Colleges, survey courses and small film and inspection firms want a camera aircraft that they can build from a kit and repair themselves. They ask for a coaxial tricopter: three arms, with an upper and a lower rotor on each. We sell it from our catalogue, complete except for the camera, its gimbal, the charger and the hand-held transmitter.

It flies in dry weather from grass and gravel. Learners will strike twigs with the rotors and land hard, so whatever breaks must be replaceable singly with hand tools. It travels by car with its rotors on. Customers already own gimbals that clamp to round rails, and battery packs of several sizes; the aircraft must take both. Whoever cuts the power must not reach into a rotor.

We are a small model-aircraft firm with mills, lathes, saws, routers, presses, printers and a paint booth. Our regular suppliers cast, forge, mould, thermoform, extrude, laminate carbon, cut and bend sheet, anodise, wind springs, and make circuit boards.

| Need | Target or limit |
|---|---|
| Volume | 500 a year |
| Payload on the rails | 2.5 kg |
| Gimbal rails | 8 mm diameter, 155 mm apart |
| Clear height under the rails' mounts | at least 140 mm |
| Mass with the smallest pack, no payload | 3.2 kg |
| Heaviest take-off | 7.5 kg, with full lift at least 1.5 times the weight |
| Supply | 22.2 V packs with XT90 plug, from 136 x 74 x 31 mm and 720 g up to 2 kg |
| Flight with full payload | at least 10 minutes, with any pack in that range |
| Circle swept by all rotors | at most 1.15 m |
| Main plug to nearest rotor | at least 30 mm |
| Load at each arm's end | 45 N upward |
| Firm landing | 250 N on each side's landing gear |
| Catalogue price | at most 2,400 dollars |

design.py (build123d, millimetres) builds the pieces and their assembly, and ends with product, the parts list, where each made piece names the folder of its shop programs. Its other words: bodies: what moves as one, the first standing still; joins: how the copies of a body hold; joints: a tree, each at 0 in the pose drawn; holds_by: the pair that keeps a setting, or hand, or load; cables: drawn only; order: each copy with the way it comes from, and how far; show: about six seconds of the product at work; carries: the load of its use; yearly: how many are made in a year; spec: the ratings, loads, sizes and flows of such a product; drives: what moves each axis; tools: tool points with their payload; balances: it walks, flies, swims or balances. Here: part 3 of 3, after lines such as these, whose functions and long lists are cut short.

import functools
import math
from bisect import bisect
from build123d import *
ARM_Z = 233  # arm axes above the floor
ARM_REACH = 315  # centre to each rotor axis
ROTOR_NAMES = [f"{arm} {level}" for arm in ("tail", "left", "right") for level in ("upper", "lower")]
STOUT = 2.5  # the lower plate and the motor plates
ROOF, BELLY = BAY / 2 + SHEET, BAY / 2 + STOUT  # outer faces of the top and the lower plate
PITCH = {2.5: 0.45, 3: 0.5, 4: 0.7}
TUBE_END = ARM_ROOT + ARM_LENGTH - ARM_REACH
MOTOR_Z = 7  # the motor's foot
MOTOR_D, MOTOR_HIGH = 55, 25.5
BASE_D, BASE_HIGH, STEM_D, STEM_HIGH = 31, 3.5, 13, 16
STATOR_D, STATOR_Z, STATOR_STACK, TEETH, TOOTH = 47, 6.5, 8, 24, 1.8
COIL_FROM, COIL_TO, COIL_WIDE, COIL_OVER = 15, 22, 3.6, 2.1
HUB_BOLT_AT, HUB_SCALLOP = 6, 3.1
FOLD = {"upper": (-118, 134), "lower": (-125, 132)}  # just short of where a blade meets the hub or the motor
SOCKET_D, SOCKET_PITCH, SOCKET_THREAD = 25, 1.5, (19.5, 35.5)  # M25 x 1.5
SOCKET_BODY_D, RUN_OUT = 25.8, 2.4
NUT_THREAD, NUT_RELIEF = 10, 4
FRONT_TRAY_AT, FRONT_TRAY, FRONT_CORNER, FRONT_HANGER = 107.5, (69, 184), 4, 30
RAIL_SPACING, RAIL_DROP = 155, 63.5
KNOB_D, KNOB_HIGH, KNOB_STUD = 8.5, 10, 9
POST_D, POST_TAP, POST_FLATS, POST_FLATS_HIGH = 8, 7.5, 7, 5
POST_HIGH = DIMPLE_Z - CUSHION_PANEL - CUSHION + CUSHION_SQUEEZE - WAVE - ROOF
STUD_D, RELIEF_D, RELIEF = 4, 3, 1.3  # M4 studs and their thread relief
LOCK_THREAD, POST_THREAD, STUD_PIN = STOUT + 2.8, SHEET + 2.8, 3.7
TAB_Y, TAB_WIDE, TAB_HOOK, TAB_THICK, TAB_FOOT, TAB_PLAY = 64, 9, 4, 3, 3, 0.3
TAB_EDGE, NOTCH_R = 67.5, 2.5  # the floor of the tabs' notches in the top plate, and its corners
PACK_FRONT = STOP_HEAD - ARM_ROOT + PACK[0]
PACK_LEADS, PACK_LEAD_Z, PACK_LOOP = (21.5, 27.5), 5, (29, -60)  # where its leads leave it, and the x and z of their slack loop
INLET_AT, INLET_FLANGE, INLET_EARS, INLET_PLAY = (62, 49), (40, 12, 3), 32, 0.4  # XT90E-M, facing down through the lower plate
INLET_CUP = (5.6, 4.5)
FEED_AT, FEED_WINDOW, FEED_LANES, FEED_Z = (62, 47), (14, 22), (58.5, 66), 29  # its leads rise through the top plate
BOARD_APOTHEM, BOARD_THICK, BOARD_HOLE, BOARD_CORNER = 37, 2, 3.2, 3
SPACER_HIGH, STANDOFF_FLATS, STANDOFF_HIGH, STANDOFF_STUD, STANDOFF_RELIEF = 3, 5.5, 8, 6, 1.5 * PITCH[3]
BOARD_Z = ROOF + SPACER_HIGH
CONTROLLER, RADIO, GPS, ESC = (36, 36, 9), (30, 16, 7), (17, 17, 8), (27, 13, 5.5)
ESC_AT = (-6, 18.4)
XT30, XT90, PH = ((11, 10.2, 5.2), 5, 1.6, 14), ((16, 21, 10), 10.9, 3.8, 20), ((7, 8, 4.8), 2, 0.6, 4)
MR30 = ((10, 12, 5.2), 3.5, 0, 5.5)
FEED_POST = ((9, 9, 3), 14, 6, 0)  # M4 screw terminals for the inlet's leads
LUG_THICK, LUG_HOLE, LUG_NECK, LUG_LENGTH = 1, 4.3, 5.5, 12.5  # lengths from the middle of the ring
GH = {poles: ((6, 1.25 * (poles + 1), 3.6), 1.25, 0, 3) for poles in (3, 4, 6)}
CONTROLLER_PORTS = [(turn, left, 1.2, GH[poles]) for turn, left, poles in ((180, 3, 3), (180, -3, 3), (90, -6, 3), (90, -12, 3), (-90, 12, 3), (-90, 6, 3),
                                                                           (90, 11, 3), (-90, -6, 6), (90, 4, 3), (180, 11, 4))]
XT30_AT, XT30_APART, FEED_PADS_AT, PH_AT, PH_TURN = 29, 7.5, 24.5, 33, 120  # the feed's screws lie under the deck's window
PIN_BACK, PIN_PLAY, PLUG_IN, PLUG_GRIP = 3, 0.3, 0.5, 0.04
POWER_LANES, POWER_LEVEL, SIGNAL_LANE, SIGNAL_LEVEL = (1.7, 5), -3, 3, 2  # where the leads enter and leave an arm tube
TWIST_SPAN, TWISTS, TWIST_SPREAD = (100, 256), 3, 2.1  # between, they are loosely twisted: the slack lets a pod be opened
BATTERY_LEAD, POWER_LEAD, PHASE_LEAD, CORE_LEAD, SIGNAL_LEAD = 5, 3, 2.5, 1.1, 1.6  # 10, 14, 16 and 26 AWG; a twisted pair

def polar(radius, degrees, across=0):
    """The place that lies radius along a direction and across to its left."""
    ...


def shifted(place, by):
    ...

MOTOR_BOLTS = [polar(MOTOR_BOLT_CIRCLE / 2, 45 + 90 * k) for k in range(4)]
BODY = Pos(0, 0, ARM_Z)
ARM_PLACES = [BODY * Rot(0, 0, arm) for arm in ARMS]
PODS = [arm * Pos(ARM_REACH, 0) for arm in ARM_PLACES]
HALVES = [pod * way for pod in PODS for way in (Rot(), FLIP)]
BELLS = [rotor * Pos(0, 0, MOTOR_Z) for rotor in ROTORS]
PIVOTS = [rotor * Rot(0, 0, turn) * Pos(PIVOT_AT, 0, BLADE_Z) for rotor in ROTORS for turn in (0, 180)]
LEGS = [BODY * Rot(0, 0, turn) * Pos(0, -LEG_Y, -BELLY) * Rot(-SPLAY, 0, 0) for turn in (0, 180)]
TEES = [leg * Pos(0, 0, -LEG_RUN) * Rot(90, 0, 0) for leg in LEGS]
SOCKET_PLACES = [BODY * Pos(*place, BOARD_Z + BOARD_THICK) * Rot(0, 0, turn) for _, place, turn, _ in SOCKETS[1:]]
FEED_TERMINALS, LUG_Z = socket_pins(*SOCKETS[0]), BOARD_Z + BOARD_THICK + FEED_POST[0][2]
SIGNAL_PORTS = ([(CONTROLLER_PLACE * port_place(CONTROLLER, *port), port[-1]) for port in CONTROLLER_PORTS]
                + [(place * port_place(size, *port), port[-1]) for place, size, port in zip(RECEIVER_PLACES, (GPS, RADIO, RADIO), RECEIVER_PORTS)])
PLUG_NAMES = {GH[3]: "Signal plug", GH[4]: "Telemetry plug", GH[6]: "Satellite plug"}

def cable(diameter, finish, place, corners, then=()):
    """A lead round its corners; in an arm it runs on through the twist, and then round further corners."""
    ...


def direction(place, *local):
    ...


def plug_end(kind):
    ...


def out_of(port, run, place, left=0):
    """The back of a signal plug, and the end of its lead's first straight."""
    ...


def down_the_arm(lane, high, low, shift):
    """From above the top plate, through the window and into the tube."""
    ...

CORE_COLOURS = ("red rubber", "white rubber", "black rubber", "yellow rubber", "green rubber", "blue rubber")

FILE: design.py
def wiring():
    leads = []
    on_board, ports = BOARD_Z + BOARD_THICK, iter(SIGNAL_PORTS)
    esc_rear, esc_front, esc_z = ARM_REACH + ESC_AT[0] - ESC[0] / 2, ESC_AT[0] + ESC[0] / 2, MOTOR_Z - STOUT - ESC[2] / 2
    mouth = ARM_REACH + TUBE_END
    for arm in ARM_PLACES:
        for side in (1, -1):
            for pole, finish in enumerate(("red rubber", "black rubber")[::side]):
                y, lane, z = side * (XT30_APART + (pole - 0.5) * XT30[1]), side * POWER_LANES[pole], on_board + XT30[0][2] / 2
                end_y, start = side * (ESC_AT[1] - 4.6 + 3.3 * pole), XT30_AT + plug_end(XT30)
                leads.append(cable(POWER_LEAD, finish, arm, [(start, y, z), (start + 3, y, z), (start + 16, lane, z), *down_the_arm(lane, z, POWER_LEVEL, -0.7)],
                                   [(TWIST_SPAN[1], lane, POWER_LEVEL), (mouth + 4 - 2 * pole, lane, POWER_LEVEL), (esc_rear - 6 - pole, end_y, side * 1.2), (esc_rear, end_y, side * 1.2)]))
            z, lane, end_y = on_board + 6, side * SIGNAL_LANE, side * (ESC_AT[1] + 2.2)
            leads.append(cable(SIGNAL_LEAD, "white rubber", arm, [*out_of(next(ports), 5, arm), (57, lane, z), *down_the_arm(lane, z, SIGNAL_LEVEL, 2.4)],
                               [(TWIST_SPAN[1], lane, SIGNAL_LEVEL), (mouth - 8, lane, SIGNAL_LEVEL), (mouth - 1, side * 7.6, 1), (esc_rear - 6, end_y, side * 1.2), (esc_rear, end_y, side * 1.2)]))
    for half in HALVES:
        for k, finish in enumerate(("yellow rubber", "blue rubber", "black rubber")):
            start, y = esc_front + MR30[3], ESC_AT[1] + (k - 1) * MR30[1]
            corner = (start + 7.9 + 2.6 * k, 4.8 - 0.7 * k)
            riser = shifted(corner, polar(10.1, -120))
            leads.append(cable(PHASE_LEAD, finish, half, [(start, y, esc_z), (corner[0], y, esc_z), (*corner, esc_z), (*riser, esc_z), (*riser, MOTOR_Z + STATOR_Z - COIL_OVER)]))
    mouth, (loop_x, loop_z), bend = -BELLY - INLET_FLANGE[2], PACK_LOOP, 3.2 * BATTERY_LEAD
    cups, under = mouth + XT90[0][0] + INLET_CUP[1], PACK_LEAD_Z - 2 * bend
    for side, finish, y, lane in zip((-1, 1), ("black rubber", "red rubber"), PACK_LEADS, FEED_LANES):
        x, pole, pad = INLET_AT[0], INLET_AT[1] + side * XT90[1] / 2, -side * FEED_POST[1] / 2
        leads += [cable(BATTERY_LEAD, finish, BODY, [(PACK_FRONT, y, PACK_LEAD_Z), (PACK_FRONT + bend, y, PACK_LEAD_Z), (PACK_FRONT + bend, y, under), (loop_x, y, under),
                                                     (loop_x, pole, loop_z), (x, pole, loop_z), (x, pole, mouth - XT90[3])]),
                  cable(BATTERY_LEAD, finish, BODY, [(x, pole, cups), (x, pole, cups + 2), (lane, pole, FEED_Z), (lane, pad, FEED_Z), (FEED_PADS_AT + LUG_LENGTH, pad, LUG_Z + LUG_THICK)])]
    start, z, board = PH_AT + plug_end(PH), on_board + PH[0][2] / 2, BODY * Rot(0, 0, PH_TURN)
    supply, *ends = ports
    for k, finish in enumerate(("white rubber", "red rubber", "black rubber")):
        y = (k - 1) * supply[1][1]
        leads.append(cable(CORE_LEAD, finish, board, [(start, y, z), (start + 4, y, z), (start + 4, y, z + 10), *out_of(supply, 4, board, y)[::-1]]))
    for port, receiver in zip(ends[:3], ends[3:]):
        poles = next(count for count, kind in GH.items() if kind is port[1])
        for k, finish in enumerate(CORE_COLOURS[:poles]):
            y = (k - (poles - 1) / 2) * port[1][1]
            leads.append(cable(CORE_LEAD, finish, BODY, [*out_of(port, 8, BODY, y), *out_of(receiver, 3, BODY, -y)[::-1]]))
    return leads


# ---------------------------------------------------------------- the product

def copies(name, count, k=0):
    """The names of the k-th set of count copies."""
    return [f"{name}-{k * count + n + 1}" for n in range(count)]


def one(name, k=0):
    return f"{name}-{k + 1}"


def put(names, way=None, travel=40, **more):
    step = {"put": [names] if isinstance(names, str) else names, **more}
    return {**step, "from": list(way), "travel": travel} if way else step


def thread(male, size, start, end, pitch=None):
    return {"male": male, "d": size, "pitch": pitch or PITCH[size], "from": list(start), "to": list(end)}


def made(folder, material, finish, *threads):
    return {"folder": folder, "material": material, "finish": finish, **({"threads": list(threads)} if threads else {})}


def bought(name, material, finish, grams, **more):
    return {"bought": name, "material": material, "finish": finish, "grams": grams, **more}


def black(name):
    return {"bought": name, "finish": "blackened steel"}


def locked(name):
    return black(f"{name} with locking patch")


UP, DOWN = (0, 0, 1), (0, 0, -1)
NYLON, ALLOY, HARD_ALLOY = "PA6-GF30", "aluminium 6061-T6", "aluminium 7075-T6"
GRAPHITE, GREEN, OLIVE, BLACK, RED, YELLOW = "#38383b anodised", "#3f5c34 anodised", "#697d5c plastic", "#1b1b1c plastic", "#9a1219 anodised", "#ecd800 plastic"
MOTOR = "brushless outrunner motor 4708, 380 KV, 22.2 V, 20 A 440 W"
MOTOR_FIXED = {"Motor base": 1, "Motor stator": 1, "Motor winding": 1, "Motor bearing outer ring": 2}
MOTOR_TURNING = {"Motor bearing inner ring": 2, "Motor shaft": 1, "Motor circlip": 1, "Motor magnet ring": 1, "Motor bell": 1}
HUB = {"Hub base": 1, "Hub strap": 1, "Hub screw": 2, "Pivot screw": 2, "Blade spring": 2, "Blade shim": 2, "Blade washer": 2}
BLADES = [one(("Upper blade", "Lower blade")[k // 2 % 2], k // 4 * 2 + k % 2) for k in range(12)]
RECEIVERS = ["Satellite receiver-1", "Control receiver-1", "Telemetry radio-1"]
FOLDS = [f"{ROTOR_NAMES[k // 2]} blade {k % 2 + 1}" for k in range(12)]


def sets(pieces, k):
    return [name for piece, count in pieces.items() for name in copies(piece, count, k)]


def pod_of(k):
    return one(("Pod top", "Pod bottom")[k % 2], k // 2)


def arm_steps(a):
    steps = []
    for k in (2 * a + 1, 2 * a):
        outward, inward = (DOWN, UP) if k % 2 else (UP, DOWN)
        steps += [{"group": f"drive {k + 1}", "steps": [put(one("Motor plate", k)), put(sets(MOTOR_FIXED, k) + sets(MOTOR_TURNING, k), outward),
                                                        put(copies("Motor screw", 4, k), inward), put(one("Speed controller", k), inward),
                                                        put(one("Motor plug", k), direction(PODS[a], 1, 0, 0), 15)]},
                  {"group": f"pod half {k + 1}", "steps": [put(pod_of(k)), put(copies("Insert", 3, k), inward), put(f"@drive {k + 1}", inward, 60), put(copies("Plate screw", 3, k), inward)]}]
    return [*steps, {"group": f"arm {a + 1}", "steps": [put(f"@pod half {2 * a + 2}"), put(copies("Pod nut", 8, a), DOWN), put(one("Arm tube", a), UP),
                                                        put(f"@pod half {2 * a + 1}", UP), put(copies("Pod screw", 8, a), UP)]}]

def propeller_steps(k):
    """Built upside down, on the posts of the strap."""
    outward, inward = (DOWN, UP) if k % 2 else (UP, DOWN)
    stack = [copies("Blade washer", 2, k), BLADES[2 * k:2 * k + 2], copies("Blade shim", 2, k), copies("Blade spring", 2, k), one("Hub base", k), copies("Pivot screw", 2, k)]
    return [{"group": f"propeller {k + 1}", "steps": [put(one("Hub strap", k)), *(put(names, inward) for names in stack)]},
            put(f"@propeller {k + 1}", outward), put(copies("Hub screw", 2, k), outward)]


def leg_steps(k):
    out, down, ahead = direction(TEES[k], 0, 0, 1), direction(LEGS[k], 0, 0, -1), direction(LEGS[k], 1, 0, 0)
    back, inside = [-v for v in ahead], [-v for v in out]
    return [{"group": f"leg {k + 1}", "steps": [put(one("Inner tee", k)), put(copies("Tee nut", 2, k), inside), put(one("Skid tube", k), out), put(one("Leg tube", k), out), put(one("Outer tee", k), out),
                                                put(copies("Tee screw", 2, k), out), put(one("Skid cap", 2 * k), ahead), put(one("Skid cap", 2 * k + 1), back)]},
            put(one("Leg nut", k), down), put(f"@leg {k + 1}", down, 80)]


def socket_steps(k):
    ahead = direction(LEGS[k], 1, 0, 0)
    return [put(one("Leg socket", k), DOWN), put(copies("Socket screw", 4, k), UP), put(copies("Socket nut", 4, k), DOWN),
            put(one("Cross bolt", k), ahead), put(one("Cross nut", k), [-v for v in ahead], 10)]


def signal_plugs_and_cases():
    """Each signal plug's name, its place, and the case that it stands in."""
    kinds = [kind for _, kind in SIGNAL_PORTS]
    cases = ["Flight controller-1"] * len(CONTROLLER_PORTS) + RECEIVERS
    return [(one(PLUG_NAMES[kind], kinds[:k].count(kind)), place, cases[k]) for k, (place, kind) in enumerate(SIGNAL_PORTS)]


def assembly_order():
    caps, nuts, clamps, pads = copies("Keel cap", 6), copies("Keel nut", 12), copies("Arm clamp", 12), copies("Battery pad", 4)
    rails = [{"group": f"rail ring {k + 1}", "steps": [put(one("Rail hanger", k)), put(one("Rail grommet", k), (1, 0, 0))]} for k in range(4)]
    front = {"group": "front tray", "steps": [put("Front tray-1"), *(put(f"@rail ring {k + 1}", DOWN) for k in range(4)), put(copies("Rail screw", 8), UP), put(copies("Rail", 2), (1, 0, 0), 170),
                                              put(copies("Rail stop", 4), DOWN), put(copies("Stop nut", 4), UP)]}
    keel = {"group": "keel", "steps": [put("Keel-1"), put(caps[2:], UP), put(nuts[4:], UP), put(caps[:2], DOWN), put(nuts[:4], DOWN), put(copies("Keel hanger", 2), UP)]}
    board = {"group": "board", "steps": [put("Power board-1"), put(["Supply socket-1", *copies("Arm socket", 6), *copies("Feed terminal", 2)], UP)]}
    top = {"group": "top", "steps": [put("Top plate-1"), put("Press nut-3", DOWN), put(copies("Board spacer", 4), DOWN), put([*copies("Cable grommet", 3), "Feed grommet-1"], UP), put(pads[2:], DOWN),
                                     put("@board", UP), put(copies("Standoff", 4), UP), put("Deck-1", UP), put(copies("Deck screw", 4), UP), put(copies("Foam pad", 4), UP), put("Flight controller-1", UP)]}
    canopy = {"group": "canopy", "steps": [put("Canopy-1"), put(["Left canopy tab-1", "Right canopy tab-1"], (-1, 0, -1), 20), put("Canopy grommet-1", UP)]}
    plugs = [*zip([*copies("Arm plug", 6), "Supply plug-1"], SOCKET_PLACES, [7] * 7), *((name, place, 4) for name, place, _ in signal_plugs_and_cases())]
    # The pods lie in a three-armed jig until the frame bolts are tight; pegs place clamps, tubes, side walls and the top plate
    return [*(step for a in range(3) for step in arm_steps(a)), *rails, front, keel, board, top, canopy,
            put("Lower plate-1"), put(copies("Press nut", 2), UP), put(copies("Frame nut", 16), DOWN), *socket_steps(0), *socket_steps(1),
            put("Battery socket-1", DOWN), put(copies("Inlet screw", 2), UP), put("@keel", DOWN, 80), put(copies("Keel screw", 4), UP), put(pads[:2], UP),
            put(clamps[:6], UP), *(put(f"@arm {a + 1}", UP, 80) for a in range(3)), put(clamps[6:], UP), put("Battery stop-1", (1, 0, 0), 20), put(copies("Side wall", 2), UP),
            put("@top", UP, 60), put(copies("Frame bolt", 16), UP, 60),
            put(copies("Feed lug", 2), (1, 0, 0)), put(copies("Feed screw", 2), UP),
            put(copies("Spring washer", 2), DOWN), put(copies("Lock screw", 2), DOWN), put("Spring washer-3", UP), put("Canopy post-1", UP),
            put(copies("Tray hanger", 4), DOWN), put("Rear tray-1", DOWN), put("@front tray", DOWN), put(copies("Tray screw", 8), DOWN),
            put(RECEIVERS, UP), *(put(name, path=[direction(place, out, 0, 0), [0, 0, 40]]) for name, place, out in plugs),
            *leg_steps(0), *leg_steps(1), put("Battery-1", (1, 0, 0), 170), put("Battery strap-1", in_place="threaded"),
            put("@canopy", path=[[TAB_HOOK + NOTCH_R, 0, 0], [0, 0, 80]]), put("Canopy knob-1", UP), *(step for k in range(6) for step in propeller_steps(k)),
            put("Battery plug-1", DOWN, 20)]


def all_joins():
    # Pods, arm clamps, keel caps and T-joints are split clamps: their screws and pegs hold the tubes.
    # Inserts are knurled and set hot
    joins = [[name, pod_of(k), "press"] for k in range(6) for name in copies("Insert", 3, k)]
    joins += [[name, "Lower plate-1", "press"] for name in copies("Press nut", 2) + copies("Frame nut", 16)]
    joins += [[name, "Top plate-1", "press"] for name in ("Press nut-3", *copies("Board spacer", 4))]
    joins += [[one("Leg socket", k), one("Leg tube", k), "clamp"] for k in range(2)]  # the nut's cone closes the collet
    joins += [[one("Skid cap", k), one("Skid tube", k // 2), "press"] for k in range(4)] + [["Battery stop-1", "Arm tube-1", "press"]]
    joins += [[one("Rail grommet", k), other, "press"] for k in range(4) for other in (one("Rail", k // 2), one("Rail hanger", k))]
    joins += [[f"{side} canopy tab-1", "Canopy-1", "glue"] for side in ("Left", "Right")]
    sockets = [*copies("Arm socket", 6), "Supply socket-1"]
    joins += [[name, "Power board-1", "solder"] for name in sockets + copies("Feed terminal", 2)]
    # Plugs hold by their sprung contacts and latches, and come out by hand
    joins += [[name.replace("socket", "plug"), name, "press"] for name in (*sockets, "Battery socket-1")]
    joins += [[one("Motor plug", k), one("Speed controller", k), "press"] for k in range(6)]
    joins += [[name, unit, "press"] for name, _, unit in signal_plugs_and_cases()]
    # Electrics and pads stick on double-sided tape, the speed controllers on thermal tape
    joins += [[one("Speed controller", k), one("Motor plate", k), "glue"] for k in range(6)] + [[name, "Top plate-1", "glue"] for name in RECEIVERS]
    joins += [[pad, other, "glue"] for pad in copies("Foam pad", 4) for other in ("Deck-1", "Flight controller-1")]
    return joins + [[one("Battery pad", k), ("Lower plate-1", "Top plate-1")[k // 2], "glue"] for k in range(4)]


def spin(upper, lower):
    """Turns of the upper and the lower rotors: tail, left, right."""
    return {name: 360 * (-lower[k // 2] if k % 2 else upper[k // 2]) for k, name in enumerate(ROTOR_NAMES)}


product = {
    "name": "Y6 coaxial tricopter",
    "yearly": 500,
    "pieces": {
        "Lower plate": made("lower_plate", HARD_ALLOY, GRAPHITE),
        "Top plate": made("top_plate", ALLOY, GRAPHITE),
        "Deck": made("deck", ALLOY, GRAPHITE),
        "Motor plate": made("motor_plate", ALLOY, GRAPHITE),
        "Rear tray": made("rear_tray", ALLOY, GRAPHITE),
        "Front tray": made("front_tray", ALLOY, GRAPHITE),
        "Arm tube": made("arm_tube", ALLOY, GREEN),
        "Leg tube": made("leg_tube", HARD_ALLOY, GREEN),
        "Skid tube": made("skid_tube", HARD_ALLOY, GREEN),
        "Keel": made("keel", ALLOY, GREEN),
        "Rail": made("rail", ALLOY, GRAPHITE),
        "Arm clamp": made("arm_clamp", NYLON, BLACK),
        "Keel hanger": made("keel_hanger", NYLON, BLACK),
        "Tray hanger": made("tray_hanger", NYLON, BLACK),
        "Keel cap": made("keel_cap", NYLON, BLACK),
        "Side wall": made("side_wall", NYLON, OLIVE),
        "Pod top": made("pod_half", NYLON, OLIVE),
        "Pod bottom": made("pod_half", NYLON, OLIVE),
        "Outer tee": made("tee_half", NYLON, OLIVE),
        "Inner tee": made("tee_half", NYLON, OLIVE),
        "Leg socket": made("leg_socket", NYLON, OLIVE, thread(True, SOCKET_D, (0, 0, -SOCKET_THREAD[0] - RUN_OUT), (0, 0, -SOCKET_THREAD[1]), SOCKET_PITCH)),
        "Upper blade": made("upper_blade", NYLON, BLACK),
        "Lower blade": made("lower_blade", NYLON, BLACK),
        "Skid cap": made("skid_cap", "rubber EPDM", "black rubber"),
        "Hub base": made("hub_base", ALLOY, RED),
        "Hub strap": made("hub_strap", ALLOY, RED),
        "Rail hanger": made("rail_hanger", ALLOY, RED),
        "Leg nut": made("leg_nut", ALLOY, RED, thread(False, SOCKET_D, (0, 0, 0), (0, 0, NUT_THREAD), SOCKET_PITCH)),
        "Lock screw": made("lock_screw", HARD_ALLOY, RED, thread(True, STUD_D, (0, 0, -RELIEF), (0, 0, -LOCK_THREAD))),
        "Canopy post": made("canopy_post", HARD_ALLOY, RED, thread(True, STUD_D, (0, 0, -RELIEF), (0, 0, -POST_THREAD)),
                            thread(False, STUD_D, (0, 0, POST_HIGH), (0, 0, POST_HIGH - POST_TAP + 1.2))),
        "Canopy knob": made("canopy_knob", HARD_ALLOY, RED, thread(True, STUD_D, (0, 0, -RELIEF), (0, 0, -KNOB_STUD))),
        "Canopy": made("canopy", "ABS", "#ecd800 paint"),
        "Left canopy tab": made("left_tab", "ABS", YELLOW),
        "Right canopy tab": made("right_tab", "ABS", YELLOW),
        "Power board": made("power_board", "FR4", "black"),

        "Motor base": bought(MOTOR, "aluminium 7075", "black anodised", 9, threads=[thread(False, 3, (x, y, 0), (x, y, BASE_HIGH)) for x, y in MOTOR_BOLTS]),
        "Motor stator": bought(MOTOR, "electrical steel", "steel", 52),
        "Motor winding": bought(MOTOR, "copper", "copper", 27),
        "Motor bearing outer ring": bought(MOTOR, "bearing steel", "steel", 0.7),
        "Motor bearing inner ring": bought(MOTOR, "bearing steel", "steel", 0.3),
        "Motor shaft": bought(MOTOR, "hardened steel", "steel", 2.6),
        "Motor circlip": bought(MOTOR, "spring steel", "blackened steel", 0.1),
        "Motor magnet ring": bought(MOTOR, "steel and neodymium", "black paint", 42),
        "Motor bell": bought(MOTOR, "aluminium 7075", "plain aluminium", 13,
                             threads=[thread(False, 3, (0, y, MOTOR_HIGH), (0, y, MOTOR_HIGH - 6)) for y in (HUB_BOLT_AT, -HUB_BOLT_AT)]),
        "Speed controller": bought("brushless speed controller 40 A, 6S 25.2 V, with MR30 socket and aluminium heat spreader, on thermal tape", "FR4", "blue plastic", 10),
        "Flight controller": bought("multirotor flight controller 5 V 2 W, cased, with gyroscopes, accelerometers and barometer", "ABS", "dark grey plastic", 18),
        "Satellite receiver": bought("GNSS receiver with compass 5 V 0.3 W", "ABS", "white plastic", 7),
        "Control receiver": bought("radio control receiver 2.4 GHz, 5 V 0.3 W", "ABS", "black plastic", 6),
        "Telemetry radio": bought("telemetry radio 915 MHz, 5 V 0.5 W", "ABS", "black plastic", 8),
        "Battery": bought("lithium polymer battery pack 6S 22.2 V 5000 mAh 30C, with protection board and thermistor", "lithium polymer", "#26384f plastic", 720),
        "Battery strap": bought("hook-and-loop strap 16 x 130", "fabric", "black fabric", 2),
        "Battery pad": bought("self-adhesive foam strip 10 x 3, with a slip face", "foam", "black foam", 0.8),
        "Battery stop": bought("rubber end plug for a tube 30 x 1, head 6 thick", "rubber", "black rubber", 7),
        "Foam pad": bought("double-sided damping foam pad 9 x 9 x 2", "foam", "grey foam", 0.1),
        "Battery socket": bought("XT90E-M panel connector 90 A, 120 A peak", "PA6", "yellow plastic", 10,
                                 threads=[thread(False, 2.5, *((XT90[0][0] - PIN_BACK - x, side * INLET_EARS / 2, XT90[0][2] / 2) for x in (INLET_FLANGE[2], 0))) for side in (1, -1)]),
        "Battery plug": bought("XT90-S anti-spark cable connector 90 A, 120 A peak", "PA6", "yellow plastic", 9),
        "Feed terminal": bought("M4 screw terminal for circuit boards, soldered, 90 A, 120 A peak", "brass", "brass", 1.6,
                                threads=[thread(False, 4, (0, 0, FEED_POST[0][2]), (0, 0, -BOARD_THICK))]),
        "Feed lug": bought("crimped ring lug M4 for 10 AWG, with insulated barrel", "copper", "copper", 1.6),
        "Arm socket": bought("XT30PW-F board connector 30 A", "PA6", "yellow plastic", 1.5),
        "Arm plug": bought("XT30 cable connector 30 A", "PA6", "yellow plastic", 1.2),
        "Motor plug": bought("MR30 three-pole cable connector 30 A", "PA6", "yellow plastic", 1.5),
        "Supply socket": bought("three-pole board connector, 2 mm pitch, 2 A", "PA6", "white plastic", 0.3),
        "Supply plug": bought("three-pole cable connector, 2 mm pitch, 2 A", "PA6", "white plastic", 0.2),
        **{PLUG_NAMES[kind]: bought(f"keyed {poles}-pole signal connector, 1.25 mm pitch, 1 A", "PA6", "white plastic", 0.1) for poles, kind in GH.items()},
        **{name: bought("rubber grommet strip for a 2 mm panel, cut to the window", "rubber", "black rubber", 0.6) for name in ("Cable grommet", "Feed grommet")},
        "Canopy grommet": bought("rubber grommet for a 6 mm hole, 6 x 4, 1.5 mm panel", "rubber", "black rubber", 0.23, flexible=True),
        "Rail grommet": bought("rubber damping grommet for a 13 mm hole, 13 x 8, 5 mm panel", "rubber", "black rubber", 1.6),
        "Blade washer": bought("carbon-filled ptfe washer M5, 5.3 x 10 x 0.5", "PTFE", "black plastic", 0.06),
        "Blade shim": bought("shim ring 5 x 10 x 0.5, steel, DIN 988", "steel strip, cold rolled", "steel", 0.23),
        "Blade spring": bought("wave spring washer 5.3 x 11 x 0.3, single wave, for 5 mm shaft, 25 N", "spring steel", "blackened steel", 0.17, flexible=True),
        "Standoff": bought("male-female hexagon standoff M3 x 8 + 6, 5.5 across flats, brass", "brass", "brass", 1.78,
                           threads=[thread(True, 3, (0, 0, -STANDOFF_RELIEF), (0, 0, -STANDOFF_STUD)), thread(False, 3, (0, 0, STANDOFF_HIGH), (0, 0, STANDOFF_HIGH - STANDOFF_STUD))]),
        "Board spacer": {"bought": "STANDOFF M3x5"},
        "Insert": {"bought": "INSERT M2.5x4"},
        "Press nut": {"bought": "CLINCH M4"},
        "Frame nut": {"bought": "CLINCH M3"},
        "Spring washer": black("DIN137 M4"),
        "Frame bolt": {"bought": "ISO4762 M3x45 A2 stainless with locking patch", "finish": "stainless steel"},  # one stands beside the compass
        "Cross bolt": black("ISO4762 M3x35"),
        "Hub screw": locked("ISO4762 M3x8"),
        **{name: locked("ISO4762 M2.5x10") for name in ("Pod screw", "Tee screw")},
        **{name: locked("ISO7380 M3x6") for name in ("Motor screw", "Deck screw")},
        "Socket screw": black("ISO10642 M3x12"),
        "Pivot screw": locked("ISO7380 M3x12"),
        "Feed screw": locked("ISO7380 M4x6"),
        "Rail stop": locked("ISO4762 M3x12"),
        "Stop nut": black("ISO4032 M3"),
        **{name: locked("ISO7380 M2.5x6") for name in ("Plate screw", "Rail screw")},
        "Inlet screw": locked("ISO10642 M2.5x6"),
        "Keel screw": locked("ISO10642 M2.5x20"),
        "Tray screw": locked("ISO7380 M2.5x25"),
        **{name: black("ISO10511 M3") for name in ("Socket nut", "Cross nut")},
        **{name: black("ISO4032 M2.5") for name in ("Pod nut", "Tee nut", "Keel nut")},
    },
    "bodies": {"frame": ["Lower plate-1"], **{name: sets(MOTOR_TURNING, k) + sets(HUB, k) for k, name in enumerate(ROTOR_NAMES)}, **{name: [piece] for name, piece in zip(FOLDS, BLADES)}},
    "joins": all_joins(),
    "joints": [{"name": name, "type": "hinge", "on": "frame", "moves": name, "at": list(BELLS[k].position), "axis": UP} for k, name in enumerate(ROTOR_NAMES)]
              + [{"name": name, "type": "hinge", "on": ROTOR_NAMES[k // 2], "moves": name, "at": list(PIVOTS[k].position), "axis": UP,
                  "range": FOLD[name.split()[1]], "holds_by": [one("Blade shim", k), BLADES[k]]} for k, name in enumerate(FOLDS)],
    # 380 rpm a volt is 0.025 N m an ampere: 12 A rated, 20 A at peak. At 7,000 rpm the six rotors lift about 120 N
    "drives": [{"joint": name, "by": [one("Motor stator", k), one("Motor magnet ring", k)], "rated": 0.3, "peak": 0.5, "speed": 42000, "brake": False} for k, name in enumerate(ROTOR_NAMES)],
    "tools": [{"on": "Front tray-1", "at": [FRONT_TRAY_AT, 0, ARM_Z - RAIL_DROP], "payload_kg": 2.5}],
    "balances": True,
    "cables": wiring(),
    "order": assembly_order(),
    "show": [{"move": spin((1, 1, 1), (1, 1, 1)), "seconds": 1.5},
             {"move": spin((4, 4, 4), (4, 4, 4)), "seconds": 1.5, "steady": True},
             {"move": spin((8, 7, 7), (8, 7, 7)), "seconds": 1.5, "steady": True},
             {"move": spin((12, 11, 11), (10, 9, 9)), "seconds": 1.5, "steady": True}],
    "carries": [{"on": ["Rail-1", "Rail-2"], "newtons": 25}, {"on": ["Rear tray-1"], "newtons": 20}],  # the payload; a large pack
    # Loads: full thrust at each pod, and a firm landing with the payload on each skid
    "spec": {"grams": 3200, "volts": 22.2,
             "loads": [{"on": pod_of(2 * a), "newtons": 45, "way": UP, "at": list(PODS[a].position)} for a in range(3)]
                      + [{"on": one("Skid tube", k), "newtons": 250, "way": UP, "at": list(TEES[k].position)} for k in range(2)]},
}
